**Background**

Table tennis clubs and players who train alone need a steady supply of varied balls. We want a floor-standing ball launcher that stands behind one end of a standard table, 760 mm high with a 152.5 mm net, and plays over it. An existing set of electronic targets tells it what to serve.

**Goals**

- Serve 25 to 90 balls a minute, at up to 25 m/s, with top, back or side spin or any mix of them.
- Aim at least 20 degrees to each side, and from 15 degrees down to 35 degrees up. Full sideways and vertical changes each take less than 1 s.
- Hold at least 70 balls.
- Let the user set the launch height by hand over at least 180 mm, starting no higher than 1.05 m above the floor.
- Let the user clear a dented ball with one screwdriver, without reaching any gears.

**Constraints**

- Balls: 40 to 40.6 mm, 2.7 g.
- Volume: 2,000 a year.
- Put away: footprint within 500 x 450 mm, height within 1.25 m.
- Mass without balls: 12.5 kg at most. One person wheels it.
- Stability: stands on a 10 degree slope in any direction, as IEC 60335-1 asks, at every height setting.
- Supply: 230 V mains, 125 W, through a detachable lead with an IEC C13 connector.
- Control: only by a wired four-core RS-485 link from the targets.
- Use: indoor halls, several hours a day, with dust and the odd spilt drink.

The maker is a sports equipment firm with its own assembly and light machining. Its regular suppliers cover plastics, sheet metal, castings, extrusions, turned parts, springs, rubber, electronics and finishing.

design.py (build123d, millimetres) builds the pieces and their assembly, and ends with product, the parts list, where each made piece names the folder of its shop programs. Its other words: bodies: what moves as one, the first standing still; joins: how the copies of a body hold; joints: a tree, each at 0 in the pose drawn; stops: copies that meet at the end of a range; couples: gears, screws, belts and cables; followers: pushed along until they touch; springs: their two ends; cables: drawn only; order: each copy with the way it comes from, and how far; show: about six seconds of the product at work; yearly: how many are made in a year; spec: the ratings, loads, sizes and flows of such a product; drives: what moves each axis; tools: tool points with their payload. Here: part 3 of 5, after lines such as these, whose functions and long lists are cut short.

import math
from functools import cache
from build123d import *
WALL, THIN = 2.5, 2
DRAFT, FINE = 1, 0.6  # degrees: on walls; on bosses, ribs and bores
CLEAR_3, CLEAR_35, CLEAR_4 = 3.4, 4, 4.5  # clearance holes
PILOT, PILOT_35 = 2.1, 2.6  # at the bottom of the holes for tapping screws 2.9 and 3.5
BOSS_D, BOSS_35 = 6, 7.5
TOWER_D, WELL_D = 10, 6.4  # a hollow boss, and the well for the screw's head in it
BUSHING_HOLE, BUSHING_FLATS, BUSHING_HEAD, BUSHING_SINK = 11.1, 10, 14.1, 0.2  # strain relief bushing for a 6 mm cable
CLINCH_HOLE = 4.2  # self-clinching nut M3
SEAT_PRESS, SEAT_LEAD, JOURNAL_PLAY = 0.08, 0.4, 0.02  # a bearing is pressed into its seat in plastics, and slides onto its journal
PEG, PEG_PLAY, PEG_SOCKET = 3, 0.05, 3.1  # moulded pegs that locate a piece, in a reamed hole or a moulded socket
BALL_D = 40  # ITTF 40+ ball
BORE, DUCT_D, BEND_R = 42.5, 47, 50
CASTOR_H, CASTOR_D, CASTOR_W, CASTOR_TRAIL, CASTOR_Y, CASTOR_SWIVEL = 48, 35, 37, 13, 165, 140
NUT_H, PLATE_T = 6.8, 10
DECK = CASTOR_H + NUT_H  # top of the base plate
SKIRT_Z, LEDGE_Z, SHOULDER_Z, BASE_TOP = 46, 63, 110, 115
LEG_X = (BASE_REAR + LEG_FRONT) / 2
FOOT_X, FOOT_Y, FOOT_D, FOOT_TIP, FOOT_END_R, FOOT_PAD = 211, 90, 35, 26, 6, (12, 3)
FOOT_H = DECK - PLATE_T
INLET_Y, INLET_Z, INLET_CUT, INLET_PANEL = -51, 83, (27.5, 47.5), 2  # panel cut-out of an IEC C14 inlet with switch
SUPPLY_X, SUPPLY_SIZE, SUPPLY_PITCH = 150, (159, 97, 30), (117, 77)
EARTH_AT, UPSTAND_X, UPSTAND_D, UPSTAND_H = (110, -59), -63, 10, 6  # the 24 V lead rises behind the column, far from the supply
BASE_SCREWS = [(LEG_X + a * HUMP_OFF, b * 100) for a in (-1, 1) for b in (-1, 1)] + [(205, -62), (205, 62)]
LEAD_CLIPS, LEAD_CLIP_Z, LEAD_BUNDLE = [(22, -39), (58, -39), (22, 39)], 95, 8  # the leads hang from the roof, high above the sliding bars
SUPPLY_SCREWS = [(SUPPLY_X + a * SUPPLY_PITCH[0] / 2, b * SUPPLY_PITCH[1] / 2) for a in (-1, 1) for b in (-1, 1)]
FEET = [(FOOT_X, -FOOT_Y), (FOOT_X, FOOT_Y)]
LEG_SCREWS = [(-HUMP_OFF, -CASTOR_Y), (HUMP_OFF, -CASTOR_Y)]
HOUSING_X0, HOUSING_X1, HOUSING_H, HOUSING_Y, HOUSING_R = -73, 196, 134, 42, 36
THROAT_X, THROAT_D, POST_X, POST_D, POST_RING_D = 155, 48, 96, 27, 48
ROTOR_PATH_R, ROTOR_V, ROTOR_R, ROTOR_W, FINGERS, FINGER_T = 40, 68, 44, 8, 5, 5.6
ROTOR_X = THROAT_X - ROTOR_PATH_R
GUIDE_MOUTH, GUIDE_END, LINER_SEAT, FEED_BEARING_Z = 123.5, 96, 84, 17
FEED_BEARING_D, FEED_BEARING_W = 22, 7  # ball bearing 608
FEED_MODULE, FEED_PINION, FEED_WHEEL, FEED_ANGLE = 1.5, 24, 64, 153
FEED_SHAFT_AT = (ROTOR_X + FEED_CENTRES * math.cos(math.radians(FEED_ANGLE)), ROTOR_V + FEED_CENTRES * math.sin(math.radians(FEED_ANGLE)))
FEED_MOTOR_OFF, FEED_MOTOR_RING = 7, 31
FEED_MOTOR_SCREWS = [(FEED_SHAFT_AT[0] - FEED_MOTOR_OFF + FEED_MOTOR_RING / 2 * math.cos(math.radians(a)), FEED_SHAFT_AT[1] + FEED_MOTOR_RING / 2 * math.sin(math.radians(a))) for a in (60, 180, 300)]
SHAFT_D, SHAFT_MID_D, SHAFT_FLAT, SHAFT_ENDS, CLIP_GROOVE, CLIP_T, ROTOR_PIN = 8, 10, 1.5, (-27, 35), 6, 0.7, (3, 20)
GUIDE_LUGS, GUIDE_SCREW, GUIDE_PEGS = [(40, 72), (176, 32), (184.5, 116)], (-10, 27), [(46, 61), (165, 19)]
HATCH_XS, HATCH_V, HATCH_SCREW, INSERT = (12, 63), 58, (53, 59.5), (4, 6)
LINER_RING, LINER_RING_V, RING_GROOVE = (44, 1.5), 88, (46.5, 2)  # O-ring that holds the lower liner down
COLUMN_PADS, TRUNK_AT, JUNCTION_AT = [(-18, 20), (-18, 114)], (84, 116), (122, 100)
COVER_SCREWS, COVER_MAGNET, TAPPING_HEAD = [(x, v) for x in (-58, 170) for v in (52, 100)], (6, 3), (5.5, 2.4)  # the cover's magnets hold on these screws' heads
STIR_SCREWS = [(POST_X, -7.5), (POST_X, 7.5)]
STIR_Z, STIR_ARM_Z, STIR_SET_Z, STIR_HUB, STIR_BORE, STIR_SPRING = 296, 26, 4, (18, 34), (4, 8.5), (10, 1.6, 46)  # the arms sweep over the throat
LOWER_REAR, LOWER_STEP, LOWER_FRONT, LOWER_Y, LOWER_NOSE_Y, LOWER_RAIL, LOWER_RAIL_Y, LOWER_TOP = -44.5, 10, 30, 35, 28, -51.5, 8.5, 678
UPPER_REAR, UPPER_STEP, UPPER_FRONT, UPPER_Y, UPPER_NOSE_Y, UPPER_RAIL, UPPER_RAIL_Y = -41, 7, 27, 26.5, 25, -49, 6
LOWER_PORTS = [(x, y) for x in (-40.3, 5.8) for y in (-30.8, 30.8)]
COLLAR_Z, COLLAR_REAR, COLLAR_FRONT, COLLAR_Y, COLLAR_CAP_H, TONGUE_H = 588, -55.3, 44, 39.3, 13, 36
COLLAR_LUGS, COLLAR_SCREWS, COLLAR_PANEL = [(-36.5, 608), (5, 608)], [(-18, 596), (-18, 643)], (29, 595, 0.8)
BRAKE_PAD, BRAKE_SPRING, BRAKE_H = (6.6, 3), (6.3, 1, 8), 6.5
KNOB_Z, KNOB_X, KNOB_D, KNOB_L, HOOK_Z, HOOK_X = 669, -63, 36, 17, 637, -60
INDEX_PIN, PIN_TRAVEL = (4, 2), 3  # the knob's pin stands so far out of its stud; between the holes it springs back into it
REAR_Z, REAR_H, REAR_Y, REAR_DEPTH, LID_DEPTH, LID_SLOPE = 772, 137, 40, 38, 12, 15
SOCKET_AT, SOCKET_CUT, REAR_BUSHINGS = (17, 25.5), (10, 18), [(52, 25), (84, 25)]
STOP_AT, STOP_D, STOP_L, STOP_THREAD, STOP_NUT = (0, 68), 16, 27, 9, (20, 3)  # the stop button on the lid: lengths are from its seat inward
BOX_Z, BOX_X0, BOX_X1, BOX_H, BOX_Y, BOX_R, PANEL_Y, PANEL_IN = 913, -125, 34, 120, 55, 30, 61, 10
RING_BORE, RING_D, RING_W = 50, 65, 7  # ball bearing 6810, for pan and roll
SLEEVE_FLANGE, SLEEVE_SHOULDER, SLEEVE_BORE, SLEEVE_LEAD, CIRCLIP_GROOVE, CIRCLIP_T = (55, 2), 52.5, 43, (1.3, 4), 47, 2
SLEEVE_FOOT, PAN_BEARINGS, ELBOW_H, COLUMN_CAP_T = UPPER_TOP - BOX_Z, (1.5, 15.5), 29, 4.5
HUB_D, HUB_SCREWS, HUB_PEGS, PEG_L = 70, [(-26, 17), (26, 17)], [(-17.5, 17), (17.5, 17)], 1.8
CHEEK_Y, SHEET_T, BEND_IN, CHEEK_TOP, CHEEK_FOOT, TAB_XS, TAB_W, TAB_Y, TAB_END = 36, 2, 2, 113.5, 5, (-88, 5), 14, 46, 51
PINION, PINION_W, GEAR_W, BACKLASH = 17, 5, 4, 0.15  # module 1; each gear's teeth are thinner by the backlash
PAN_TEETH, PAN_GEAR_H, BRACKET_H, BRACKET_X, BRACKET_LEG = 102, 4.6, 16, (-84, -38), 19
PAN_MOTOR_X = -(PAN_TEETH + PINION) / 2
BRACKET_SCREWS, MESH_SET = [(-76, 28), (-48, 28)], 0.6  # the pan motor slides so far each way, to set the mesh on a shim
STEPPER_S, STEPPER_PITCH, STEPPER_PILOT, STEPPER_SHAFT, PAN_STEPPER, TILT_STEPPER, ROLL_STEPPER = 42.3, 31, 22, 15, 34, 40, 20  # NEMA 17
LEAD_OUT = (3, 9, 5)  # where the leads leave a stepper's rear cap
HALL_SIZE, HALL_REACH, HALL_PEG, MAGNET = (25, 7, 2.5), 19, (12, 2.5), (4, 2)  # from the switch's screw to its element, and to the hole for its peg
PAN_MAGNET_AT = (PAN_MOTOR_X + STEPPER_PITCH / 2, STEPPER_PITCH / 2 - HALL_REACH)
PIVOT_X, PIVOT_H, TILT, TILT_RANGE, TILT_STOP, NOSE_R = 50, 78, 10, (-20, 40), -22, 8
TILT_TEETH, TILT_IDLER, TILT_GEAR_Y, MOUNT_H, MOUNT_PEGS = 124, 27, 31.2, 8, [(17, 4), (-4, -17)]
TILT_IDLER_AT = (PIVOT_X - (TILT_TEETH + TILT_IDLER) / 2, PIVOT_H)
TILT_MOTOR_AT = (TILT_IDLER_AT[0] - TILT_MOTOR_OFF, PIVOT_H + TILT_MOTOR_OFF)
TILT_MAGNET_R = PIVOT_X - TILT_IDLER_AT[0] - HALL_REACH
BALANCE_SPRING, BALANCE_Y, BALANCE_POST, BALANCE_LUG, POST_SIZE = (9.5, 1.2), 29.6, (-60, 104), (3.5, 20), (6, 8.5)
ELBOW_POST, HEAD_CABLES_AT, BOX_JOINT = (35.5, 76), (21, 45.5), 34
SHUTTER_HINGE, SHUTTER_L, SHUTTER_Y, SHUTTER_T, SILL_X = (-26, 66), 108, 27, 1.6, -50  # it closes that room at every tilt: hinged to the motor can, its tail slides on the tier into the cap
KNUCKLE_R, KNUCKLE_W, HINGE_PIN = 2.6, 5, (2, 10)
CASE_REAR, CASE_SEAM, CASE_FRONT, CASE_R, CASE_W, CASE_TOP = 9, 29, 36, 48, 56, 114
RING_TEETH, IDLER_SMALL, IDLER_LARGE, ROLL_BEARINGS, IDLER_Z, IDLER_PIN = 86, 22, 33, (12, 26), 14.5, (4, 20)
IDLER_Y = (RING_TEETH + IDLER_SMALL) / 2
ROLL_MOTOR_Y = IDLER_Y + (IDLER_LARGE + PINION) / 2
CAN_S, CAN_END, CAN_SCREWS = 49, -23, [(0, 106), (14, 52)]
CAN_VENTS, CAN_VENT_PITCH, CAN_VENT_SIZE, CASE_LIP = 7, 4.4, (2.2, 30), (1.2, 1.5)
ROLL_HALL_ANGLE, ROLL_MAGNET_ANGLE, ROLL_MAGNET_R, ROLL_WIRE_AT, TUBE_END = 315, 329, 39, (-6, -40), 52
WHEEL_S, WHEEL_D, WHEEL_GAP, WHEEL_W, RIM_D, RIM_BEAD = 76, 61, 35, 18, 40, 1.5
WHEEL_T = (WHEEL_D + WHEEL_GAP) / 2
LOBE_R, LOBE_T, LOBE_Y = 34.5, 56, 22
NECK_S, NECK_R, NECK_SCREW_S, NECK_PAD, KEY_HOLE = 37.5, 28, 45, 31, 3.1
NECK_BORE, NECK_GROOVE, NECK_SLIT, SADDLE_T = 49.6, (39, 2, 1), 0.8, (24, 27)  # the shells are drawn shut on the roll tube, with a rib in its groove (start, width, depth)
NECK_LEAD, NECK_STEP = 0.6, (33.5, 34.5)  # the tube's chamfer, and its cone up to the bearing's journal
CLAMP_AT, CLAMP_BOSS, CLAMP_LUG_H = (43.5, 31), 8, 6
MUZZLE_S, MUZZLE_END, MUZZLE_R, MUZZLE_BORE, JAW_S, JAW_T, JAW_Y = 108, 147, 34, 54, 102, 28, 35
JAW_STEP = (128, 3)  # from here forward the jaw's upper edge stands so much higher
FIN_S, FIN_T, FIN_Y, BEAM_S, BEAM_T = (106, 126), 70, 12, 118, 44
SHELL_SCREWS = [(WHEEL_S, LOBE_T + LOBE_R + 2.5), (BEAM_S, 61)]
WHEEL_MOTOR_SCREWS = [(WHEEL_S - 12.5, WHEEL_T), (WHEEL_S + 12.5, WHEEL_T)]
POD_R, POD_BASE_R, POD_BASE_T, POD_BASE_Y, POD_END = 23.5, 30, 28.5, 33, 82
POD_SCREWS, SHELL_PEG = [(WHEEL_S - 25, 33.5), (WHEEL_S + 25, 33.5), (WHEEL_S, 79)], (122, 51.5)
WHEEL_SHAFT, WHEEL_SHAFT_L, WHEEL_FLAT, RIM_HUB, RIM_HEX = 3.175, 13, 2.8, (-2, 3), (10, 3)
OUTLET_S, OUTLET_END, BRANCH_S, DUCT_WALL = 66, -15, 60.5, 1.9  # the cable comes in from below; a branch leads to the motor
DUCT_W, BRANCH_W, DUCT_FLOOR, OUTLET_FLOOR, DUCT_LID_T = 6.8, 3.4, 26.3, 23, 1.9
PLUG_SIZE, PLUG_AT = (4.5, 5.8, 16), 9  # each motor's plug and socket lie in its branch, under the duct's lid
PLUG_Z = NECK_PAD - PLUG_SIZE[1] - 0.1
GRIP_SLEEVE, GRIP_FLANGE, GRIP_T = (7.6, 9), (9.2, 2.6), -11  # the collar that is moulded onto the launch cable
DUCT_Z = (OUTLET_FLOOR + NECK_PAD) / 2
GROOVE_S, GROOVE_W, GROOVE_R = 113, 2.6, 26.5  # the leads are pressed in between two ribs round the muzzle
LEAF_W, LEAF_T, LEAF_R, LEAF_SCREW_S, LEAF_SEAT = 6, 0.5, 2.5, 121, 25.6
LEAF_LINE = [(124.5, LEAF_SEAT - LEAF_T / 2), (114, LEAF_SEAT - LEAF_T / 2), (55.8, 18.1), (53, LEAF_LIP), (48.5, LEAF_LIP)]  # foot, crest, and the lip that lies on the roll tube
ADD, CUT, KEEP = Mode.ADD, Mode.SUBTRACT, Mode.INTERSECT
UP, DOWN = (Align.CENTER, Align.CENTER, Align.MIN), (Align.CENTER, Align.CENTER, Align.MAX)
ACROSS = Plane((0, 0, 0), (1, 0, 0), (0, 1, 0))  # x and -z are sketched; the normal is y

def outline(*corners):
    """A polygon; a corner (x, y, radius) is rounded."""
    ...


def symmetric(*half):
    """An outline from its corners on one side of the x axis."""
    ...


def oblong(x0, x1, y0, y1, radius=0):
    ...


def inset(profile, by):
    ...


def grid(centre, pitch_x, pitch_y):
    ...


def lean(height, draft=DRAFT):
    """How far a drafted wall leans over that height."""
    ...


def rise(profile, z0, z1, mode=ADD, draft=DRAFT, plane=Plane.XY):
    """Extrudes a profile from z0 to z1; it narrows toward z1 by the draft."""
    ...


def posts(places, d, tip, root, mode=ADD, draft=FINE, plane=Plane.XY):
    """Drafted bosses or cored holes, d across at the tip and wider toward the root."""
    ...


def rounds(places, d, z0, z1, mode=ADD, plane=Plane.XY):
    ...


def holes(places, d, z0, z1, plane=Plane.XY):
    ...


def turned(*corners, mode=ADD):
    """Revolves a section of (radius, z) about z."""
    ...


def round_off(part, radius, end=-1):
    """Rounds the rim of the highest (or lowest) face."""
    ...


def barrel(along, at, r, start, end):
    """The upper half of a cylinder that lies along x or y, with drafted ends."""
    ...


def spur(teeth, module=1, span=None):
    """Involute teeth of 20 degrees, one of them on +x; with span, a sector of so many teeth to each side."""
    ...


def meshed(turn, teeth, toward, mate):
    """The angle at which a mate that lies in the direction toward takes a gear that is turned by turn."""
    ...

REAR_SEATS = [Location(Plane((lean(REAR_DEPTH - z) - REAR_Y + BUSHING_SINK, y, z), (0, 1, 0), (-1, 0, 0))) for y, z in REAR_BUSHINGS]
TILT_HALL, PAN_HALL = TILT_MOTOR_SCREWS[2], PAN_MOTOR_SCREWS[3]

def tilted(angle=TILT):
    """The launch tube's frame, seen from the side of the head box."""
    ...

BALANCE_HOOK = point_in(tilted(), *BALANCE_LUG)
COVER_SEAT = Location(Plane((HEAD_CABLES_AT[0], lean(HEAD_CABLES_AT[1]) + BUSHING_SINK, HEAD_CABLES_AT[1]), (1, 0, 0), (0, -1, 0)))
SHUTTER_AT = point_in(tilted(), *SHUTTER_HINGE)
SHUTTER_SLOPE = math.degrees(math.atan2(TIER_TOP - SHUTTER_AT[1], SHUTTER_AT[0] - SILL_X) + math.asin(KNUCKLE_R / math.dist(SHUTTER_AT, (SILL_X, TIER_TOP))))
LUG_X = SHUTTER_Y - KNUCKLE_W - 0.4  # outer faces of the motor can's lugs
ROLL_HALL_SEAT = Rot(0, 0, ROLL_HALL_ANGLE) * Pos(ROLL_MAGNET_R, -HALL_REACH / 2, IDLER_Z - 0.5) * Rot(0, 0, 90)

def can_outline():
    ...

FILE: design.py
@cache
def motor_can_room():
    with BuildPart() as room:
        rise(inset(can_outline(), THIN), CASE_REAR, CAN_END + THIN)
        rise(oblong(-LEAD_OUT[1] / 2 - 2, LEAD_OUT[1] / 2 + 2, ROLL_MOTOR_Y - CAN_S / 2 - 2, ROLL_MOTOR_Y), CASE_REAR, CASE_REAR - ROLL_STEPPER - 2, draft=3)  # the leads leave and the air enters here
        posts(CAN_SCREWS, PILOT, CASE_REAR - 8.5, CASE_REAR)
    return room.part


def make_motor_can():
    with BuildPart() as can:
        rise(can_outline(), CASE_REAR, CAN_END)
        round_off(can, 1.5, 0)
        posts(CAN_SCREWS, BOSS_D + 0.4, CASE_REAR - 10, CASE_REAR)
        s, t = SHUTTER_HINGE
        for x0, x1 in ((-LUG_X, KNUCKLE_W - LUG_X), (LUG_X - KNUCKLE_W, LUG_X)):  # lugs for the shutter
            rise(outline((t - KNUCKLE_R - 0.2, CAN_END + 1), (t + KNUCKLE_R + 0.2, CAN_END + 1), (t + KNUCKLE_R, s), (t - KNUCKLE_R, s)), x0, x1, draft=0, plane=Plane.YZ)
            rounds([(t, s)], 2 * KNUCKLE_R, x0, x1, plane=Plane.YZ)
        holes([(t, s)], HINGE_PIN[0], -LUG_X, LUG_X, Plane.YZ)
        add(motor_can_room(), mode=CUT)
        with BuildSketch(Plane.XY.offset(CAN_END)):
            with Locations((0, ROLL_MOTOR_Y)), GridLocations(CAN_VENT_PITCH, 0, CAN_VENTS, 1):
                SlotOverall(*CAN_VENT_SIZE[::-1], rotation=90)
        extrude(amount=THIN, mode=CUT)
    return can.part


RING_GEAR_Z = (ROLL_BEARINGS[0] + RING_W, ROLL_BEARINGS[1])
TUBE_SEAT_END = ROLL_BEARINGS[1] + RING_W


def make_roll_tube():
    z0, z1 = RING_GEAR_Z
    seat, bore, rim = (RING_BORE - JOURNAL_PLAY) / 2, BORE / 2, RING_TEETH / 2 - 3.75
    neck, (groove, width, depth) = NECK_BORE / 2, NECK_GROOVE
    with BuildPart() as tube:
        rise(Rot(0, 0, 90) * spur(RING_TEETH), z0 + 0.5, z1 - 0.5, draft=0)
        posts([(0, 0)], 2 * rim, z0 + 0.5 + WALL, z1, CUT, DRAFT)
        turned((0, ROLL_BEARINGS[0]), (seat - SEAT_LEAD, ROLL_BEARINGS[0]), (seat, ROLL_BEARINGS[0] + SEAT_LEAD), (seat, z0), (seat + 1.3, z0), (seat + 1.3, z0 + 0.5), (seat + 1.2, z1), (seat, z1),
               (seat, NECK_STEP[0]), (neck, NECK_STEP[1]), (neck, groove), (neck - depth, groove), (neck - depth, groove + width), (neck, groove + width), (neck, TUBE_END - NECK_LEAD), (neck - NECK_LEAD, TUBE_END), (0, TUBE_END))
        turned((0, ROLL_BEARINGS[0]), (bore + 1.2, ROLL_BEARINGS[0]), (bore + 0.7, z0 + 0.5), (bore + 0.7 + lean(TUBE_END - z0, FINE), TUBE_END), (0, TUBE_END), mode=CUT)
        rise(oblong(-1, 1, seat + 0.5, rim + 0.5), z0 + 0.5 + WALL, z1 - 0.5)  # stop rib
        with PolarLocations(ROLL_MAGNET_R, 1, ROLL_MAGNET_ANGLE):
            with Locations((0, 0, z0 + 0.5)):
                Cone(2.7, 2.6, z1 - z0 - 2, align=UP)
                Cylinder(MAGNET[0] / 2 + 0.05, MAGNET[1], align=UP, mode=CUT)
        holes([(0, NECK_SCREW_S)], KEY_HOLE, -RING_BORE, RING_BORE, Plane.YZ)
    return tube.part


def make_roll_idler():
    with BuildPart() as idler:
        rise(spur(IDLER_LARGE), 0, GEAR_W, draft=0)
        rise(spur(IDLER_SMALL), GEAR_W, ROLL_BEARINGS[1] - IDLER_Z, draft=0)
        turned((4.4, THIN), (7.6, THIN), (7.8, ROLL_BEARINGS[1] - IDLER_Z), (4.2, ROLL_BEARINGS[1] - IDLER_Z), mode=CUT)
        posts([(0, 0)], IDLER_PIN[0] + 0.1, 0, ROLL_BEARINGS[1] - IDLER_Z, CUT)
    return idler.part


def leaf_section():
    with BuildSketch() as section:
        with BuildLine():
            FilletPolyline(*LEAF_LINE, radius=LEAF_R + LEAF_T / 2)
        trace(line_width=LEAF_T)
    return section.sketch


def make_ball_spring():  # two of them face each other, and hold the first ball short of the tyres
    with BuildPart() as leaf:
        extrude(Plane.XZ * leaf_section(), amount=LEAF_W / 2, both=True)
        holes([(LEAF_SCREW_S, 0)], 3.1, LEAF_SEAT - 1, LEAF_SEAT + 1)
    return leaf.part


# Launch head

def lobe_outline():
    with BuildSketch() as plan:
        with Locations((WHEEL_S, 0)):
            SlotCenterToCenter(2 * LOBE_T, 2 * LOBE_R, rotation=90)
    return plan.face()


def stadium(t0, t1, r):
    with BuildSketch() as plan:
        with Locations((WHEEL_S, (t0 + t1) / 2)):
            SlotCenterToCenter(t1 - t0, 2 * r, rotation=90)
    return plan.face()


def sink(profile, floor, top=JAW_Y + 1):
    """Cuts a pocket from above that has this profile at its floor."""
    rise(inset(profile, -lean(top - floor)), top, floor, CUT)


def jaw_outline():
    (step, high), end = JAW_STEP, MUZZLE_END - 4
    return outline((JAW_S, -JAW_T, 2.5), (end, -JAW_T, 2.5), (end, JAW_T + high, 2.5), (step + high, JAW_T + high, 2.5), (step, JAW_T), (JAW_S, JAW_T, 2.5))


def groove_ribs():
    with BuildPart() as ribs:
        for way, spans in ((-1, [(-MUZZLE_R + 1, -7), (7, MUZZLE_R - 1)]), (1, [(-MUZZLE_R + 1, MUZZLE_R - 1)])):
            for span in spans:
                rise(oblong(*sorted(GROOVE_S + way * (GROOVE_W / 2 + k * THIN) for k in (0, 1)), *span), JAW_Y - THIN, 0, draft=FINE)
        holes([(0, 0)], 2 * GROOVE_R, JAW_S, MUZZLE_END, Plane.YZ)
    return ribs.part

def clamp_lugs():
    """The two ears of the neck, as seen from the side."""
    (s, t), r = CLAMP_AT, CLAMP_BOSS / 2
    return oblong(s - r, s + r, -t - r, t + r, r - 0.1)


def saddle():
    """A box behind the wheels that carries the neck on to the roll tube's end."""
    inner, outer = SADDLE_T
    with BuildPart() as box:
        rise(oblong(NECK_S, TUBE_END, -outer, outer, 2.5), LOBE_Y, 0, draft=FINE)
        rise(inset(clamp_lugs(), -lean(LOBE_Y, FINE)), LOBE_Y, 0, draft=FINE)
        rise(oblong(WHEEL_S - LOBE_R + THIN, TUBE_END - THIN, -inner, inner), 0, LOBE_Y, CUT, FINE)
    return box.part


@cache
def neck_bore():
    groove, width, depth = NECK_GROOVE
    with BuildPart() as bore:
        rounds([(0, 0)], NECK_BORE, NECK_S - 1, TUBE_END + 0.5, plane=Plane.YZ)
        rounds([(0, 0)], NECK_BORE + 1, groove + 0.1, groove + width - 0.1, CUT, Plane.YZ)
        rounds([(0, 0)], NECK_BORE - 2 * depth + 0.3, groove, groove + width, plane=Plane.YZ)
    return bore.part


@cache
def launch_shell_room():
    lobe_front, (peg_s, peg_t), half = WHEEL_S + LOBE_R, SHELL_PEG, LEAF_W / 2 + 0.8
    with BuildPart() as room:
        rise(inset(lobe_outline(), THIN), 0, LOBE_Y - THIN)
        round_off(room, 2)
        add(saddle(), mode=CUT)
        add(barrel("x", 0, BORE / 2 + 0.7, TUBE_END, JAW_S + 4))
        add(neck_bore())
        rise(oblong(NECK_S - 1, TUBE_END + 1, -LOBE_T, LOBE_T), 0, NECK_SLIT / 2, draft=0)
        add(barrel("x", 0, MUZZLE_R - THIN, lobe_front + 0.3, MUZZLE_END - THIN))
        rounds([(0, 0)], MUZZLE_BORE, MUZZLE_END - 5, MUZZLE_END + 2, plane=Plane.YZ)
        rise(inset(jaw_outline(), THIN), 0, JAW_Y - THIN)
        rise(oblong(lobe_front + 0.2, FIN_S[1] - THIN, THIN - FIN_T, FIN_T - THIN), 0, FIN_Y - THIN)
        rise(oblong(TUBE_END, JAW_S + 4, -half, half), 0, DUCT_FLOOR - 1.8)  # the ball spring swings in this slot
        rise(oblong(LEAF_LINE[-1][0] - 1, TUBE_END + 5.5, -half, half), 0, NECK_PAD - 3)
        rise(oblong(JAW_S - 0.4, JAW_S + 4, -DUCT_W / 2 - 0.7, DUCT_W / 2 + 0.7), 0, JAW_Y - THIN)  # window from the cable duct
        add(groove_ribs(), mode=CUT)
        posts([(LEAF_SCREW_S, 0)], BOSS_D, LEAF_SEAT, JAW_Y, CUT)
        posts([(LEAF_SCREW_S, 0)], PILOT, JAW_Y - THIN, LEAF_SEAT)
        posts([(peg_s, peg_t), (peg_s, -peg_t)], PEG + 2, 0, FIN_Y, CUT)
        rounds([(peg_s, -peg_t)], PEG_SOCKET, 0, PEG_L + 1)
        rise(stadium(-WHEEL_T, -30, 13), LOBE_Y - THIN, LOBE_Y, draft=6)
        for side in (-1, 1):  # holders of the light beam
            rise(oblong(BEAM_S - 3.5, BEAM_S + 3.5, *sorted((side * (BEAM_T - 3), side * (BEAM_T - 1)))), FIN_Y, 0, CUT, FINE)
        rounds([(BEAM_S, 0)], 3.1, -BEAM_T, BEAM_T, plane=ACROSS)
        fin_s, fin_t = SHELL_SCREWS[1]
        posts([(fin_s, fin_t)], BOSS_D, 0, FIN_Y, CUT)
        posts([(fin_s, -fin_t)], TOWER_D - 0.6, 0, FIN_Y, CUT)
        posts(SHELL_SCREWS, PILOT, 8.5, 0)
        rounds([CLAMP_AT], INSERT[0], 0, INSERT[1] + 1)
        posts([CLAMP_AT], 3.2, LOBE_Y - 3, 0)
    return room.part


def grip_flange():
    return oblong(-GRIP_FLANGE[0] / 2, GRIP_FLANGE[0] / 2, -GRIP_FLANGE[1] / 2, GRIP_FLANGE[1] / 2)


def duct_plans():
    """The cable duct, its outlet and its branch, as seen at their top."""
    duct, outlet, branch = (width / 2 + DUCT_WALL for width in (DUCT_W, GRIP_FLANGE[0], PLUG_SIZE[0] + 0.2))
    return [oblong(NECK_SCREW_S + 3, JAW_S + 1, -duct, duct), oblong(OUTLET_S - outlet, OUTLET_S + outlet, OUTLET_END, 0), oblong(BRANCH_S - branch, BRANCH_S + branch, 0, POD_BASE_T - 0.4)]


def make_duct_lid():
    with BuildSketch() as plan:
        add(duct_plans())
        add(oblong(JAW_S + 0.3, JAW_S + 2, -DUCT_W, DUCT_W), mode=CUT)
        add(oblong(JAW_S, JAW_S + 3, 0.3 - DUCT_W / 2, DUCT_W / 2 - 0.3))  # this tongue goes under the jaw's wall
        with Locations((NECK_SCREW_S, 0)):
            Circle(4.2)
            Circle(CLEAR_3 / 2, mode=CUT)
    with BuildPart() as lid:
        rise(plan.face(), NECK_PAD, NECK_PAD + DUCT_LID_T, draft=0)
    return lid.part


def make_launch_shell():
    (lug_s, lug_t), (fin_s, fin_t), (clamp_s, clamp_t), (plug_w, _, plug_l) = *SHELL_SCREWS, CLAMP_AT, PLUG_SIZE
    outlet, branch = [(s - width / 2, s + width / 2) for s, width in ((OUTLET_S, GRIP_SLEEVE[0] + 0.2), (BRANCH_S, BRANCH_W))]
    wall = DUCT_W / 2 + DUCT_WALL + 0.2
    with BuildPart() as shell:
        rise(lobe_outline(), 0, LOBE_Y)
        round_off(shell, 4)
        rise(stadium(-WHEEL_T, -30, 15), LOBE_Y, LOBE_Y + THIN, draft=6)
        rounds([(WHEEL_S, -WHEEL_T)], 22, LOBE_Y + THIN, LOBE_Y + THIN + 0.6)
        rise(oblong(WHEEL_S - 10, WHEEL_S + 10, -78, -70, 3.5), LOBE_Y, LOBE_Y + 1, draft=6)
        add(barrel("x", 0, BORE / 2 + 0.7 + THIN, TUBE_END, JAW_S + 4))
        add(barrel("x", 0, NECK_R, NECK_S, TUBE_END + 2.8))
        posts([(NECK_SCREW_S, 0)], 7.5, NECK_PAD, NECK_R - 2)
        add(barrel("x", 0, MUZZLE_R, MUZZLE_S, MUZZLE_END))
        rise(jaw_outline(), 0, JAW_Y)
        round_off(shell, 0.8)
        rise(oblong(*FIN_S, -FIN_T, FIN_T, 1.5), 0, FIN_Y)
        for plan in duct_plans():  # cable duct, with a wall between it and the wheels
            rise(inset(plan, -lean(NECK_PAD)), 0, NECK_PAD)
        posts([(lug_s, lug_t)], BOSS_D + 1, 10, 0)
        posts([(lug_s, -lug_t)], BOSS_D + 1, WALL, 0)
        rise(clamp_lugs(), 0, CLAMP_LUG_H + 3)
        add(launch_shell_room(), mode=CUT)
        rounds([SHELL_PEG], PEG - PEG_PLAY, -PEG_L, 0)
        sink(outline((branch[0], -DUCT_W / 2), (outlet[0], -DUCT_W / 2), (outlet[0], -wall), (outlet[1], -wall), (outlet[1], -DUCT_W / 2), (JAW_S + 0.4, -DUCT_W / 2), (JAW_S + 0.4, DUCT_W / 2),
                     (branch[1], DUCT_W / 2), (branch[1], wall), (branch[0], wall)), DUCT_FLOOR)
        sink(oblong(*branch, wall - 0.1, POD_BASE_T + 1), OUTLET_FLOOR)
        sink(oblong(BRANCH_S - plug_w / 2 - 0.1, BRANCH_S + plug_w / 2 + 0.1, PLUG_AT - 0.1, PLUG_AT + plug_l + 0.1), PLUG_Z)
        sink(oblong(*outlet, OUTLET_END - 1, 0.1 - wall), OUTLET_FLOOR)
        sink(Pos(OUTLET_S, GRIP_T) * inset(grip_flange(), -0.1), OUTLET_FLOOR)
        posts([(lug_s, -lug_t)], WELL_D - 0.6, WALL, LOBE_Y, CUT)
        posts([(fin_s, -fin_t)], WELL_D - 0.4, WALL, FIN_Y, CUT)
        sink(outline((NECK_S, -clamp_t - 6), (clamp_s - THIN, -clamp_t - 6), (clamp_s - THIN, -clamp_t - 2.9), (clamp_s + 2.9, -clamp_t - 2.9, 2.8), (clamp_s + 2.9, 2.9 - clamp_t, 2.8), (NECK_S, 2.9 - clamp_t)), CLAMP_LUG_H, NECK_R)  # notch for the screw that clamps the neck
        holes([(clamp_s, -clamp_t)], CLEAR_3, 0, CLAMP_LUG_H)
        holes([(s, -t) for s, t in SHELL_SCREWS], CLEAR_3, 0, WALL)
        holes([(WHEEL_S, WHEEL_T)], 13.1, LOBE_Y - THIN, LOBE_Y)
        holes(WHEEL_MOTOR_SCREWS + POD_SCREWS, CLEAR_3, LOBE_Y - THIN, LOBE_Y)
        holes([(NECK_SCREW_S, 0)], 3, NECK_R - 4, NECK_PAD)  # M3; this screw's tip keys the roll tube
    return shell.part


def pod_outline():
    top = LOBE_T + POD_BASE_R
    return outline((WHEEL_S - POD_BASE_R, POD_BASE_T, 4), (WHEEL_S + POD_BASE_R, POD_BASE_T, 4), (WHEEL_S + POD_BASE_R, top, POD_BASE_R - 1), (WHEEL_S - POD_BASE_R, top, POD_BASE_R - 1))


@cache
def motor_cap_room():
    with BuildPart() as room:
        rise(inset(pod_outline(), THIN), LOBE_Y, POD_BASE_Y - THIN)
        posts([(WHEEL_S, WHEEL_T + 2)], 2 * (POD_R - THIN) - 1.6, POD_END - THIN, LOBE_Y, draft=DRAFT)
        rise(oblong(BRANCH_S - BRANCH_W / 2 - 0.3, BRANCH_S + BRANCH_W / 2 + 0.3, POD_BASE_T - 1, POD_BASE_T + 4), LOBE_Y, DUCT_FLOOR + 2, draft=3)  # notch for the leads
        posts(POD_SCREWS, BOSS_D + 0.6, LOBE_Y, POD_BASE_Y, CUT)
        posts(POD_SCREWS, PILOT, LOBE_Y + 8.5, LOBE_Y)
    return room.part


def make_motor_cap():
    centre = (WHEEL_S, WHEEL_T + 2)
    with BuildPart() as cap:
        rise(pod_outline(), LOBE_Y, POD_BASE_Y)
        round_off(cap, 1.5)
        posts([centre], 2 * POD_R - 1.6, POD_END, LOBE_Y, draft=DRAFT)
        round_off(cap, 2)
        with Locations((*centre, POD_BASE_Y)):
            with PolarLocations(POD_R - 1.3, 4, 45):
                Cone(3.6, 3, POD_END - POD_BASE_Y - 4, align=UP)  # four ribs, domed at the cap's end
                with Locations((0, 0, POD_END - POD_BASE_Y - 4)):
                    Sphere(3)
        rounds([centre], 25, POD_END, POD_END + 0.6)
        add(motor_cap_room(), mode=CUT)
        with Locations((*centre, POD_END - THIN)):
            for radius, count in ((0, 1), (5.5, 6), (10, 12)):
                with PolarLocations(radius, count):
                    Cylinder(1, THIN + 0.6, align=UP, mode=CUT)
    return cap.part


def make_wheel_rim():
    r, half, boss, top = RIM_D / 2, WHEEL_W / 2, RIM_HEX[0] / 2 + WALL, RIM_HUB[1] + RIM_HEX[1]
    with BuildPart() as rim:
        turned((0, RIM_HUB[0]), (5.4, RIM_HUB[0]), (5.5, -1.2), (r - THIN - 0.2, -1.2), (r - THIN - 0.1, -half), (r - 0.1, -half), (r, -1), (r + RIM_BEAD, 0), (r, 1), (r - 0.1, half), (r - THIN - 0.1, half), (r - THIN - 0.2, 1.2), (boss + 0.1, 1.2), (boss, top), (0, top))
        holes([(0, 0)], 5.05, *RIM_HUB)
        with BuildSketch(Plane.XY.offset(top)):  # the adapter's hexagon drives the wheel, and is held by it against the nut
            RegularPolygon(RIM_HEX[0] / 2 + 0.05, 6, major_radius=False)
        extrude(amount=-RIM_HEX[1], mode=CUT)
        with PolarLocations(13, 6):
            Cylinder(2.5, 3, mode=CUT)
    return rim.part


def make_tyre():  # sponge
    r, half = RIM_D / 2, WHEEL_W / 2
    with BuildPart() as tyre:
        turned((r - 0.1, -half), (WHEEL_D / 2, -half, 3), (WHEEL_D / 2, half, 3), (r - 0.1, half), (r, 1), (r + RIM_BEAD, 0), (r, -1))
    return tyre.part


# Bought parts

def screw(d, length, head_d, head_h, point=0.12):
    """A pan-head screw with a cross recess; point is the share of d by which its tip tapers."""
    with BuildPart() as part:
        turned((0, -length), (d * max(0.5 - point, 0.1), -length), (d / 2, point * d - length), (d / 2, 0), (head_d / 2, 0), (head_d / 2, head_h, head_h * 0.55), (0, head_h))
        for angle in (0, 90):
            rise(Rot(0, 0, angle) * oblong(-0.55 * d, 0.55 * d, -0.12 * d, 0.12 * d), head_h * 0.45, head_h, CUT, 0)
    return part.part


def socket_screw(d, length, head_d, head_h, key, edge):
    with BuildPart() as part:
        turned((0, -length), (d * 0.38, -length), (d / 2, 0.12 * d - length), (d / 2, 0), (head_d / 2, 0), (head_d / 2, head_h, edge), (0, head_h))
        with BuildSketch(Plane.XY.offset(head_h)):
            RegularPolygon(key / 2, 6, major_radius=False)
        extrude(amount=-0.55 * head_h, mode=CUT)
    return part.part


def tapping_screw(d, length):
    return screw(d, length, *{2.9: TAPPING_HEAD, 3.5: (6.6, 2.9)}[d], point=0.8)


def pan_screw(d, length):  # ISO 7045
    return screw(d, length, *{2.5: (5, 2.1), 3: (5.6, 2.4), 4: (8, 3.1)}[d])


def make_nut():  # ISO 4032 M8
    height = NUT_H
    with BuildPart() as nut:
        with BuildSketch():
            RegularPolygon(6.5, 6, major_radius=False)
        extrude(amount=height)
        turned((4, 0), (6.5, 0), (7.6, 0.8), (7.6, height - 0.8), (6.5, height), (4, height), mode=KEEP)
    return nut.part


def make_wheel_nut():  # ISO 7040 M5
    with BuildPart() as nut:
        with BuildSketch():
            RegularPolygon(4, 6, major_radius=False)
        extrude(amount=6.2)
        turned((2.5, 0), (4, 0), (4.7, 0.5), (4.7, 4.2), (4, 4.7), (3.75, 4.7), (3.2, 6.2), (2.5, 6.2), mode=KEEP)
    return nut.part


def make_clinch_nut():
    with BuildPart() as nut:
        turned((1.5, -0.9), (CLINCH_HOLE / 2, -0.9), (CLINCH_HOLE / 2, 0), (3.15, 0), (3.15, 1.5), (1.5, 1.5))
    return nut.part


def make_set_screw(d=3, length=4):  # ISO 4026
    with BuildPart() as part:
        turned((0, -length), (0.4 * d, -length), (d / 2, 0.1 * d - length), (d / 2, 0), (0, 0))
        with BuildSketch():
            RegularPolygon(d / 4, 6, major_radius=False)
        extrude(amount=-0.39 * length, mode=CUT)
    return part.part


ADAPTER_STUD, ADAPTER_D, ADAPTER_SET_Z = 12, 12, 12.5


def make_wheel_adapter():
    neck, top = RIM_HUB[1] + RIM_HEX[1] + 0.5, LOBE_Y - 5.5
    with BuildPart() as adapter:
        turned((0, RIM_HUB[1] - ADAPTER_STUD), (2, RIM_HUB[1] - ADAPTER_STUD), (2.5, RIM_HUB[1] - ADAPTER_STUD + 0.5), (2.5, neck), (ADAPTER_D / 2, neck), (ADAPTER_D / 2, top, 0.5), (0, top))
        with BuildSketch(Plane.XY.offset(RIM_HUB[1])):
            RegularPolygon(RIM_HEX[0] / 2, 6, major_radius=False)
        extrude(amount=neck - RIM_HUB[1])
        holes([(0, 0)], WHEEL_SHAFT + 0.02, LOBE_Y - WHEEL_SHAFT_L - 0.5, top)
        holes([(0, ADAPTER_SET_Z)], 3, 0, ADAPTER_D, Plane.YZ)
    return adapter.part


def make_foot_pad():
    with BuildPart() as pad:
        Cone(0.42 * FOOT_PAD[0], FOOT_PAD[0] / 2, FOOT_PAD[1], align=DOWN)
    return pad.part


def bush(bore, d, length, edge=0):
    """A plain ring or pin with broken outer edges."""
    with BuildPart() as ring:
        Cylinder(d / 2, length, align=UP)
        if edge:
            chamfer(ring.edges().filter_by(GeomType.CIRCLE), edge)
        if bore:
            holes([(0, 0)], bore, 0, length)
    return ring.part


def make_insert():  # M3, set in hot
    with BuildPart() as insert:
        turned((1.5, 0), (INSERT[0] / 2, 0), (INSERT[0] / 2, -INSERT[1]), (1.5, -INSERT[1]))
    return insert.part


def make_spring_pin(d, length, wall):  # slotted, drawn as it sits in its hole
    r, tip = d / 2, d / 2 - wall / 3
    with BuildPart() as pin:
        turned((r - wall, -length), (tip, -length), (r, 0.6 - length), (r, -0.6), (tip, 0), (r - wall, 0))
        rise(oblong(0, d, -0.18, 0.18), -length, 0, CUT, 0)
    return pin.part


def make_liner_ring():
    bore, cord = LINER_RING
    with BuildPart() as ring:
        Torus((bore + cord) / 2, cord / 2)
    return ring.part


def make_spring_post():
    (d, length), groove = POST_SIZE, BALANCE_Y - CHEEK_Y
    with BuildPart() as post:
        turned((0, 5), (1.2, 5), (1.5, 4.7), (1.5, 0), (d / 2, 0), (d / 2, groove + 0.8), (1.5, groove + 0.8), (1.5, groove - 0.8), (d / 2, groove - 0.8), (d / 2, -length), (0, -length))  # M3
        rise(oblong(-0.4, 0.4, -d, d), -length, 0.7 - length, CUT, 0)
    return post.part


def make_cable_collar():
    d, length = GRIP_SLEEVE
    with BuildPart() as collar:
        rise(grip_flange(), OUTLET_FLOOR, NECK_PAD, draft=0)
        rounds([(0, DUCT_Z)], d, -length / 2, length / 2, plane=Plane.XZ)
        holes([(0, DUCT_Z)], 6, -length, length, Plane.XZ)
    return collar.part


PLUG_NOSE, SOCKET_L = 5, 10


def make_motor_socket():
    width, height, _ = PLUG_SIZE
    with BuildPart() as socket:
        rise(oblong(-width / 2, width / 2, 0, SOCKET_L), 0, height, draft=0)
        rise(plug_nose(0.05), SOCKET_L - PLUG_NOSE, SOCKET_L, CUT, 0, ACROSS)
    return socket.part


def plug_nose(play):
    """Two corners are cut off, as its key."""
    x, low, high = PLUG_SIZE[0] / 2 - 0.7, -0.7, 0.7 - PLUG_SIZE[1]
    return inset(outline((-x, low), (x - 0.8, low), (x, low - 0.8), (x, high + 0.8), (x - 0.8, high), (-x, high)), -play)


def make_motor_plug():
    width, height, length = PLUG_SIZE
    with BuildPart() as plug:
        rise(oblong(-width / 2, width / 2, SOCKET_L, length), 0, height, draft=0)
        rise(plug_nose(0), SOCKET_L - PLUG_NOSE, SOCKET_L, draft=0, plane=ACROSS)
    return plug.part


def make_e_clip():  # DIN 6799 6
    with BuildPart() as clip:
        add(bush(CLIP_GROOVE, 12, CLIP_T))
        rise(symmetric((0, -2.6), (2, -2.6), (7, -4.2)), 0, CLIP_T, CUT, 0)
    return clip.part


def make_circlip():  # DIN 471 50 x 2
    inner = CIRCLIP_GROOVE / 2
    with BuildPart() as ring:
        rounds([(0, 1)], CIRCLIP_GROOVE + 8.2, 0, CIRCLIP_T)
        rise(oblong(-8.15, 8.15, -inner - 8, -inner / 2), 0, CIRCLIP_T, draft=0)
        rounds([(0, 0)], CIRCLIP_GROOVE + 13.8, 0, CIRCLIP_T, KEEP)
        holes([(0, 0)], CIRCLIP_GROOVE, 0, CIRCLIP_T)
        rise(oblong(-3.15, 3.15, -inner - 9, 0), 0, CIRCLIP_T, CUT, 0)
        holes([(-5.65, -27.3), (5.65, -27.3)], 2.5, 0, CIRCLIP_T)
    return ring.part


CASTOR_AXLE = (CASTOR_TRAIL, CASTOR_D / 2 - CASTOR_H)
CASTOR_GAP, CASTOR_PIN = 14, (7, 18)


def make_castor_stem():
    with BuildPart() as stem:
        add(bush(0, 8, 15, 1))  # M8
        with BuildSketch():
            RegularPolygon(6.4, 6, major_radius=False)
        extrude(amount=-3)
        rounds([(0, 0)], CASTOR_PIN[0], -CASTOR_PIN[1], 1)
    return stem.part


def make_castor_hood():
    with BuildPart() as hood:
        with BuildSketch(Plane.XZ):
            with Locations(CASTOR_AXLE):
                Circle(CASTOR_D / 2 + 3)
                Rectangle(3 * CASTOR_D, 3 * CASTOR_D, rotation=35, align=(Align.CENTER, Align.MAX), mode=CUT)
        extrude(amount=CASTOR_W / 2 - 0.5, both=True)
        fillet(hood.edges().filter_by(GeomType.CIRCLE), 1.5)
        rounds([(0, 0)], CASTOR_GAP + 3, -3.2 - CASTOR_D / 2, -3.2)
        rounds([CASTOR_AXLE], 0.6 * CASTOR_D, -CASTOR_GAP / 2, CASTOR_GAP / 2, plane=Plane.XZ)
        for side in (-1, 1):
            holes([CASTOR_AXLE], CASTOR_D + 2, side * CASTOR_GAP / 2, side * CASTOR_W / 2, Plane.XZ)
        rounds([CASTOR_AXLE], 6, 4 - CASTOR_W / 2, CASTOR_W / 2 - 4, plane=Plane.XZ)
        holes([(0, 0)], CASTOR_PIN[0] + 0.2, -CASTOR_PIN[1] - 0.2, 0)
    return hood.part


def make_castor_wheel():
    inner, outer, r = CASTOR_GAP / 2 + 0.3, CASTOR_W / 2, CASTOR_D / 2
    with BuildPart() as wheel:
        turned((3.1, inner), (r, inner, 2.5), (r, outer, 2.5), (0, outer), (0, outer - 3.9), (3.1, outer - 3.9))
    return wheel.part


def knob(d, height, neck, flutes, flute_d, thread, length):
    with BuildPart() as grip:
        turned((0, -length), (thread / 2 - 0.6, -length), (thread / 2, 0.6 - length), (thread / 2, 0), (0.32 * d, 0), (0.32 * d, neck), (d / 2, neck, 1), (d / 2, height, 2), (0, height))
        with Locations((0, 0, neck)):
            with PolarLocations(d / 2 + 0.3 * flute_d, flutes):
                Cylinder(flute_d / 2, height, align=UP, mode=CUT)
    return grip.part


STUD_L, PIN_HEAD = UPPER_RAIL - KNOB_X, (6, 2)


def make_height_knob():
    with BuildPart() as part:
        add(knob(KNOB_D, KNOB_L, 2, 16, 5, 8, STUD_L))
        holes([(0, 0)], INDEX_PIN[0] + 0.06, -STUD_L, PIN_HEAD[1])
        holes([(0, 0)], PIN_HEAD[0] + 0.4, PIN_HEAD[1], 2 * PIN_HEAD[1] + PIN_TRAVEL)
    return part.part


def make_index_pin():
    (d, proud), (head_d, head_t) = INDEX_PIN, PIN_HEAD
    tip = -STUD_L - proud
    with BuildPart() as pin:
        turned((0, tip), (d / 2 - 0.3, tip), (d / 2, tip + 0.3), (d / 2, head_t), (head_d / 2, head_t), (head_d / 2, 2 * head_t), (0, 2 * head_t))
    return pin.part


def make_thumb_knob():
    return knob(18, 13, 2, 12, 2.4, 6, 20)


INLET_BEHIND, INLET_TABS = 20, [(-7, -15.5), (7, -15.5), (0, -11.5)]


def inlet_body():
    half = INLET_CUT[0] / 2
    return oblong(0.1 - half, half - 0.1, 0.5 - INLET_CUT[1] / 2, INLET_CUT[1] / 2 - 0.5, 2.3)


def make_mains_inlet():
    half = INLET_CUT[0] / 2
    with BuildPart() as inlet:
        rise(oblong(-15.5, 15.5, -25.75, 25.75, 2), 0, 3, draft=0)
        rise(inlet_body(), 0, -INLET_BEHIND, draft=0)
        rise(outline((-12.3, -21.8), (12.3, -21.8), (12.3, -10.2), (7.3, -5.2), (-7.3, -5.2), (-12.3, -10.2)), -13.5, 3, CUT, 0)  # IEC 60320 C14
        for x, y in INLET_TABS:
            rise(oblong(x - 1, x + 1, y - 2, y + 2), -INLET_BEHIND - 8, 1.5, draft=0)
        rise(oblong(-12, 12, -3.7, 4.3), 3, 3.6, draft=0)  # fuse drawer
        rise(outline((-8.8, 3), (8.8, 3), (8.8, 6.5), (0, 4), (-8.8, 3.8)), -20.3, -7.7, draft=0, plane=Plane.XZ)  # rocker
        for side in (-1, 1):  # snaps
            rise(outline((side * (half - 0.5), -INLET_PANEL - 0.1), (side * (half + 0.7), -INLET_PANEL - 0.1), (side * (half - 0.5), -INLET_PANEL - 8)), -4, 4, draft=0, plane=Plane.XZ)
    return inlet.part


BOOT_T, BOOT_MOUTH, BOOT_END, BOOT_SPOUT_Y, BOOT_GRIP = 1.6, 12, 70, 8, 0.7  # its cuff is stretched 5% over the inlet


def boot_form(wall):
    side = outline((-25, 1), (-25, -INLET_BEHIND - 1), (-20.5, -INLET_BEHIND - 4.5), (-20.5, -44, 6), (BOOT_SPOUT_Y - 7, 8 - BOOT_END, 3), (BOOT_SPOUT_Y + 7, 8 - BOOT_END, 3), (25, -44, 6), (25, 1))
    with BuildPart() as form:
        rise(inset(inlet_body(), wall + BOOT_GRIP - BOOT_T), -BOOT_MOUTH, -BOOT_END, draft=0)
        rise(inset(side, wall), -20, 20, KEEP, 0, Plane.YZ)
        rounds([(0, BOOT_SPOUT_Y)], LEAD_BUNDLE + 2 * (BOOT_T - wall), 10 - BOOT_END, -BOOT_END)
    return form.part


def make_inlet_boot():  # it covers the tabs and their receptacles, and keeps a lead that comes off
    with BuildPart() as boot:
        add(boot_form(0))
        add(boot_form(BOOT_T), mode=CUT)
    return boot.part


SUPPLY_STEP, TERMINAL_H = 17, 17
TERMINALS = [(SUPPLY_SIZE[0] / 2 - SUPPLY_STEP / 2, -40.75 + 9.5 * k) for k in range(7)]  # L, N, earth, two minus, two plus


def make_power_supply():
    x, y, height = SUPPLY_SIZE[0] / 2, SUPPLY_SIZE[1] / 2, SUPPLY_SIZE[2]
    with BuildPart() as supply:
        rise(oblong(-x, x - SUPPLY_STEP, -y, y), 0, height, draft=0)
        rise(oblong(-x, x, -y, y), 0, 4, draft=0)
        rise(oblong(x - SUPPLY_STEP, x - 2, TERMINALS[0][1] - 5.5, TERMINALS[-1][1] + 5.5), 0, TERMINAL_H, draft=0)
        rounds(TERMINALS, 6.6, TERMINAL_H, TERMINAL_H + 2.5)
        with Locations((-SUPPLY_STEP / 2, 0, height)):
            with GridLocations(12, 12, 11, 7):
                Box(7, 7, 2, mode=CUT)
        holes(grid((0, 0), *SUPPLY_PITCH), 3, 0, 3)
    return supply.part


TAG_T, LOCK_WASHER = 0.8, (4.3, 8, 0.5)  # DIN 6798 A4.3


def make_earth_tag():
    with BuildPart() as tag:
        add(bush(4.3, 8, TAG_T))
        rise(oblong(-12, -3, -1.8, 1.8), 0, TAG_T, draft=0)
        rise(oblong(-17, -8, -2.2, 2.2), 0, 4, draft=0)
    return tag.part


JUNCTION_SIZE = (30, 18, 9)


def make_junction_block():
    length, width, height = JUNCTION_SIZE
    with BuildPart() as block:
        rise(oblong(-length / 2, length / 2, -width / 2, width / 2, 1), 0, height - 1, draft=0)
        with Locations((0, 0, height - 1)):
            with GridLocations(4.6, 0, 6, 1):
                Box(3.6, width - 4, 1, align=UP)  # levers
    return block.part


def motor_shaft(d, length, flat=0, flat_from=0):
    with BuildPart() as shaft:
        rounds([(0, 0)], d, -SHAFT_SINK, length)
        chamfer(shaft.edges().sort_by(Axis.Z)[-1], 0.3)
        if flat:
            rise(oblong(flat - d / 2, d, -d, d), flat_from, length, CUT, 0)
    return shaft.part


SHAFT_SINK = 10  # how far a motor's shaft is drawn into its case
FEED_MOTOR_TAPS = [(x - FEED_SHAFT_AT[0], FEED_SHAFT_AT[1] - y) for x, y in FEED_MOTOR_SCREWS]
FEED_MOTOR_L, STIR_MOTOR_L, WHEEL_MOTOR_L = 54.8, 43, 50


def round_motor(centre, steps, boss, shaft, taps, thread, depth):
    """A motor's case: steps of diameter and length behind its face, a boss, tapped holes and two solder tags."""
    with BuildPart() as case:
        for d, length in steps:
            rounds([centre], d, -length, 0)
        chamfer(case.edges().filter_by(GeomType.CIRCLE).group_by(Axis.Z)[0], 0.8)
        rounds([(0, 0)], boss[0], 0, boss[1])
        for side in (-1, 1):
            with Locations((centre[0], centre[1] + side * 0.35 * d, -length)):
                Box(2.8, 0.5, 4, align=DOWN)
        holes([(0, 0)], shaft + 0.06, -SHAFT_SINK - 0.1, boss[1])
        holes(taps, thread, -depth, 0)
    return case.part


def make_feed_motor():
    return round_motor((-FEED_MOTOR_OFF, 0), [(37, 24), (34.5, FEED_MOTOR_L)], (12, 6), 6, FEED_MOTOR_TAPS, 3, 3)


def make_stirrer_motor():
    return round_motor((0, 0), [(20, STIR_MOTOR_L)], (7, 3), 4, [(x - POST_X, y) for x, y in STIR_SCREWS], 2.5, 3.5)


def make_wheel_motor():
    return round_motor((0, 0), [(35.8, WHEEL_MOTOR_L)], (13, 4.5), WHEEL_SHAFT, [(s - WHEEL_S, 0) for s, _ in WHEEL_MOTOR_SCREWS], 3, 3.5)


def stepper(length):
    half = STEPPER_S / 2
    with BuildPart() as case:
        rise(oblong(-half, half, -half, half), 0, -length, draft=0)
        chamfer(case.edges().filter_by(Axis.Z), 4.5)
        rounds([(0, 0)], STEPPER_PILOT, 0, 2)
        rise(oblong(-half - LEAD_OUT[0], 0, -LEAD_OUT[1] / 2, LEAD_OUT[1] / 2), -length, LEAD_OUT[2] - length, draft=0)
        holes([(0, 0)], 5.06, -SHAFT_SINK - 0.1, 2)
        holes(grid((0, 0), STEPPER_PITCH, STEPPER_PITCH), 3, -4.5, 0)
    return case.part


def make_hall_switch():
    length, width, height = HALL_SIZE
    with BuildPart() as switch:
        rise(oblong(-3, length - 3, -width / 2, width / 2, 1), 0, height, draft=0)
        holes([(0, 0)], 3.1, 0, height)
        rounds([(HALL_PEG[0], 0)], HALL_PEG[1] - 0.1, -1.5, 0)
    return switch.part


def make_beam_diode():
    with BuildPart() as diode:
        turned((0, 0), (1.9, 0), (1.9, 1), (1.5, 1), (1.5, 5.16, 1.4), (0, 5.16))
        Box(3, 0.5, 4, align=DOWN)
    return diode.part


def make_cable_bushing():
    r = BUSHING_HOLE / 2
    with BuildPart() as bushing:
        turned((3, 6), (BUSHING_HEAD / 2, 6, 0.8), (BUSHING_HEAD / 2, 0), (r - 0.1, 0), (r - 0.1, -WALL), (r + 0.5, -WALL), (r - 0.9, -9), (3, -9))
        for side in (-1, 1):  # flats
            rise(oblong(-8, 8, *sorted((side * (BUSHING_FLATS / 2 - 0.1), side * 8))), -9, 0, CUT, 0)
            rise(oblong(-8, 8, *sorted((side * (BUSHING_FLATS / 2 + 1.2), side * 8))), 0, 6, CUT, 0)
    return bushing.part


CLIP_LEGS, CLIP_REACH = 2.4, 8  # thickness of a P-clip's two legs; from its screw to the side of the cable


def clip_centre(d):
    return -CLIP_REACH - d / 2, (d + CLIP_LEGS) / 2


def make_cable_clip(d):
    x, z = clip_centre(d)
    with BuildPart() as clip:
        rounds([(x, z)], d + CLIP_LEGS, -5, 5, plane=Plane.XZ)
        rise(outline((x, -5), (5, -5, 4), (5, 5, 4), (x, 5)), 0, CLIP_LEGS, draft=0)
        holes([(x, z)], d, -5, 5, Plane.XZ)
        holes([(0, 0)], 4.4, 0, CLIP_LEGS)
    return clip.part


def make_link_socket():
    x, y = SOCKET_CUT[0] / 2 - 0.1, SOCKET_CUT[1] / 2 - 0.1
    with BuildPart() as socket:
        rise(oblong(-x - 1.5, x + 1.5, -y - 1.5, y + 1.5, 1), 0, 5, draft=0)
        rise(oblong(-x, x, -y, y), 0, -12, draft=0)
        rise(oblong(1.2 - x, x - 1.2, 1.2 - y, y - 1.2, 1), -3, 5, CUT, 0)
        rounds([(0, 3.5 * k) for k in (-1.5, -0.5, 0.5, 1.5)], 1, -3, 3)
        for side in (-1, 1):  # snaps
            rise(outline((side * (x - 0.5), -WALL - 0.15), (side * (x + 0.6), -WALL - 0.15), (side * (x - 0.5), -WALL - 6)), -3, 3, draft=0, plane=Plane.XZ)
    return socket.part


def make_stop_button():
    r = STOP_D / 2
    with BuildPart() as button:
        turned((0, -STOP_L), (r - 0.5, -STOP_L), (r - 0.5, -STOP_THREAD), (r, -STOP_THREAD), (r, 0), (10, 0), (10, 8), (14.5, 10), (14.5, 18, 2), (0, 20))
    return button.part


def make_ball():
    with BuildPart() as ball:
        Sphere(BALL_D / 2)
    return ball.part


# Where things stand

FLOOR = Location()
TURNED_ROUND = Pos(LEG_X, 0, 0) * Rot(0, 0, 180)
LEGS = {"near": Pos(LEG_X, 0, 0), "far": TURNED_ROUND}
CASTORS = {side: Pos(LEG_X, sign * CASTOR_Y, CASTOR_H) * Rot(0, 0, CASTOR_SWIVEL) for side, sign in (("near", -1), ("far", 1))}
SIDE_ON, FLIP = Rot(90, 0, 0), Rot(180, 0, 0)
FEED = Pos(0, 0, BASE_TOP) * SIDE_ON
SUPPLY = Pos(SUPPLY_X, 0, DECK)
JUNCTION = FEED * Pos(*JUNCTION_AT, HOUSING_Y)
STIRRER = Pos(POST_X, 0, STIR_Z)
BACK = Location(Plane((0, 0, 0), (0, -1, 0), (-1, 0, 0)))  # z points to the rear, y up
REAR = Pos(UPPER_REAR, 0, REAR_Z) * BACK
STOP = REAR * Pos(*STOP_AT, REAR_DEPTH + LID_DEPTH)
COLLAR_FACES = [Pos(x, COLLAR_Y - lean(LOWER_TOP - z - 4, FINE), z) * Rot(-90, 0, 0) for x, z in COLLAR_SCREWS]
CABLE_CLIP = COLLAR_FACES[1] * Rot(0, 0, -90)

ROOF_CLIPS = [Location(Plane((x, y, LEAD_CLIP_Z), (0, -y, 0), (0, 0, -1))) for x, y in LEAD_CLIPS]
KNOB = Pos(KNOB_X, 0, KNOB_Z) * BACK
BRAKE = Location(Plane((UPPER_FRONT, 0, LOWER_TOP + BRAKE_H), (0, 1, 0), (1, 0, 0)))
BOX = Pos(0, 0, BOX_Z)
BOX_SIDE = BOX * SIDE_ON
LAUNCH = BOX_SIDE * tilted()
ROLL = LAUNCH * Rot(0, 90, 0)
SHUTTER = BOX * Pos(SHUTTER_AT[0], 0, SHUTTER_AT[1]) * Rot(0, SHUTTER_SLOPE, 0)
SHELLS = {"upper": LAUNCH, "lower": LAUNCH * FLIP}

ROTOR_TURN = 20  # each gear stands so that its teeth meet the gaps of its mate
FEED_PINION_TURN = meshed(ROTOR_TURN, FEED_WHEEL, FEED_ANGLE, FEED_PINION)
TILT_IDLER_TURN = meshed(180, TILT_TEETH, 180, TILT_IDLER)
ROLL_IDLER_TURN = meshed(90, RING_TEETH, 90, IDLER_SMALL)
ROTOR = FEED * Pos(ROTOR_X, ROTOR_V) * Rot(0, 0, ROTOR_TURN)
FEED_MOTOR = FEED * Pos(*FEED_SHAFT_AT, HOUSING_Y) * FLIP
FEED_AXLE = FEED * Pos(*FEED_SHAFT_AT) * Rot(0, 0, FEED_PINION_TURN)
PAN_MOTOR = BOX * Pos(PAN_MOTOR_X, 0, BRACKET_H + SHEET_T) * FLIP
PAN_AXLE = PAN_MOTOR * Rot(0, 0, -meshed(180, PAN_TEETH, 180, PINION))
TILT_MOTOR = BOX_SIDE * Pos(*TILT_MOTOR_AT, MOUNT_H - CHEEK_Y) * FLIP
TILT_AXLE = TILT_MOTOR * Rot(0, 0, -meshed(TILT_IDLER_TURN, TILT_IDLER, 135, PINION))
TILT_IDLER_PLACE = BOX_SIDE * Pos(*TILT_IDLER_AT, -TILT_GEAR_Y - GEAR_W) * Rot(0, 0, TILT_IDLER_TURN)
TILT_SECTOR = LAUNCH * Pos(0, 0, -TILT_GEAR_Y - GEAR_W)
ROLL_MOTOR = ROLL * Pos(0, ROLL_MOTOR_Y, CASE_REAR)
ROLL_AXLE = ROLL_MOTOR * Rot(0, 0, meshed(ROLL_IDLER_TURN, IDLER_LARGE, 90, PINION))
ROLL_IDLER = ROLL * Pos(0, IDLER_Y, IDLER_Z) * Rot(0, 0, ROLL_IDLER_TURN)
WHEELS = {name: shell * Pos(WHEEL_S, WHEEL_T) for name, shell in SHELLS.items()}
SET_SCREWS = [frame * Pos(r + 4, 0, z) * Rot(0, 90, 0) for frame, r, z in [*[(wheel, WHEEL_FLAT - WHEEL_SHAFT / 2, ADAPTER_SET_Z) for wheel in WHEELS.values()], (STIRRER, 1.5, STIR_SET_Z)]]
HALLS = [BOX * Pos(*PAN_HALL, BRACKET_H) * Rot(0, 0, -90) * FLIP, BOX_SIDE * Pos(*TILT_HALL, -CHEEK_Y - SHEET_T) * FLIP, ROLL * ROLL_HALL_SEAT]
MAGNETS = [BOX * Pos(*PAN_MAGNET_AT, PAN_GEAR_H + GEAR_W - MAGNET[1]), TILT_SECTOR * Rot(0, 0, 180 - TILT) * Pos(TILT_MAGNET_R, 0), ROLL * Rot(0, 0, ROLL_MAGNET_ANGLE) * Pos(ROLL_MAGNET_R, 0, RING_GEAR_Z[0] + 0.5)]
BALANCE_ENDS = [(BOX_SIDE * Pos(*end, BALANCE_Y)).position for end in (BALANCE_POST, BALANCE_HOOK)]
BALANCE = Location(Plane(BALANCE_ENDS[0], z_dir=BALANCE_ENDS[1] - BALANCE_ENDS[0]))
BUSHINGS = [FEED * Pos(*TRUNK_AT, BUSHING_SINK - HOUSING_Y) * FLIP, *[REAR * seat for seat in REAR_SEATS], *[BOX_SIDE * Pos(0, 0, z) * COVER_SEAT for z in (0, -2 * HEAD_CABLES_AT[1])]]
SOCKET = REAR * Pos(SOCKET_AT[0], lean(REAR_DEPTH - SOCKET_AT[1]), SOCKET_AT[1]) * Rot(90 + DRAFT, 0, 0)
RINGS = [BOX * Pos(0, 0, h) for h in PAN_BEARINGS] + [ROLL * Pos(0, 0, s) for s in ROLL_BEARINGS]
FEED_BEARINGS = [ROTOR * Pos(0, 0, z) for z in (-FEED_BEARING_Z - FEED_BEARING_W, FEED_BEARING_Z)]


def seats(frame, places, z, way=1):
    """Where screws' heads bear; way is the side of the frame's z that they are driven from."""
    return [frame * Location((x, y, z), (0 if way > 0 else 180, 0, 0)) for x, y in places]


SIDES = {"near": 1, "far": -1}
CHEEK_FACE, STOP_WASHER = CHEEK_Y + SHEET_T, (4.3, 9, 0.8)
CLINCH_NUTS = [*seats(BOX, [(x, y) for y in (-TAB_Y, TAB_Y) for x in TAB_XS], CHEEK_FOOT + SHEET_T), *[seat for sign in (1, -1) for seat in seats(BOX_SIDE, BRACKET_SCREWS, sign * (CHEEK_Y - SHEET_T), -sign)],
               *seats(BOX_SIDE, [BALANCE_POST], CHEEK_FACE)]
SCREWS = {  # each set: its body, size and seats
    "feet": ("base", "3.5x22", seats(FLOOR, FEET, DECK)),
    "base shell": ("base", "3.5x22", seats(FLOOR, BASE_SCREWS, FOOT_H, -1)),
    "lead clips": ("base", "3.5x13", [clip * Pos(0, 0, CLIP_LEGS) for clip in ROOF_CLIPS]),
    "lower column": ("base", "M4x20", seats(FLOOR, LOWER_PORTS, FOOT_H - LOCK_WASHER[2], -1)),
    "supply": ("base", "M3x12", seats(FLOOR, SUPPLY_SCREWS, FOOT_H, -1)),
    "earth": ("base", "M4x6", seats(FLOOR, [EARTH_AT], DECK + TAG_T + LOCK_WASHER[2])),
    **{f"{side} outrigger": (f"{side} outrigger", "3.5x13", seats(leg, LEG_SCREWS, DECK, -1)) for side, leg in LEGS.items()},
    "guide": ("base", "2.9x9.5", seats(FEED, [GUIDE_SCREW], -WALL, -1)),
    "guide lugs": ("base", "2.9x16", seats(FEED, GUIDE_LUGS, -2 * WALL, -1)),
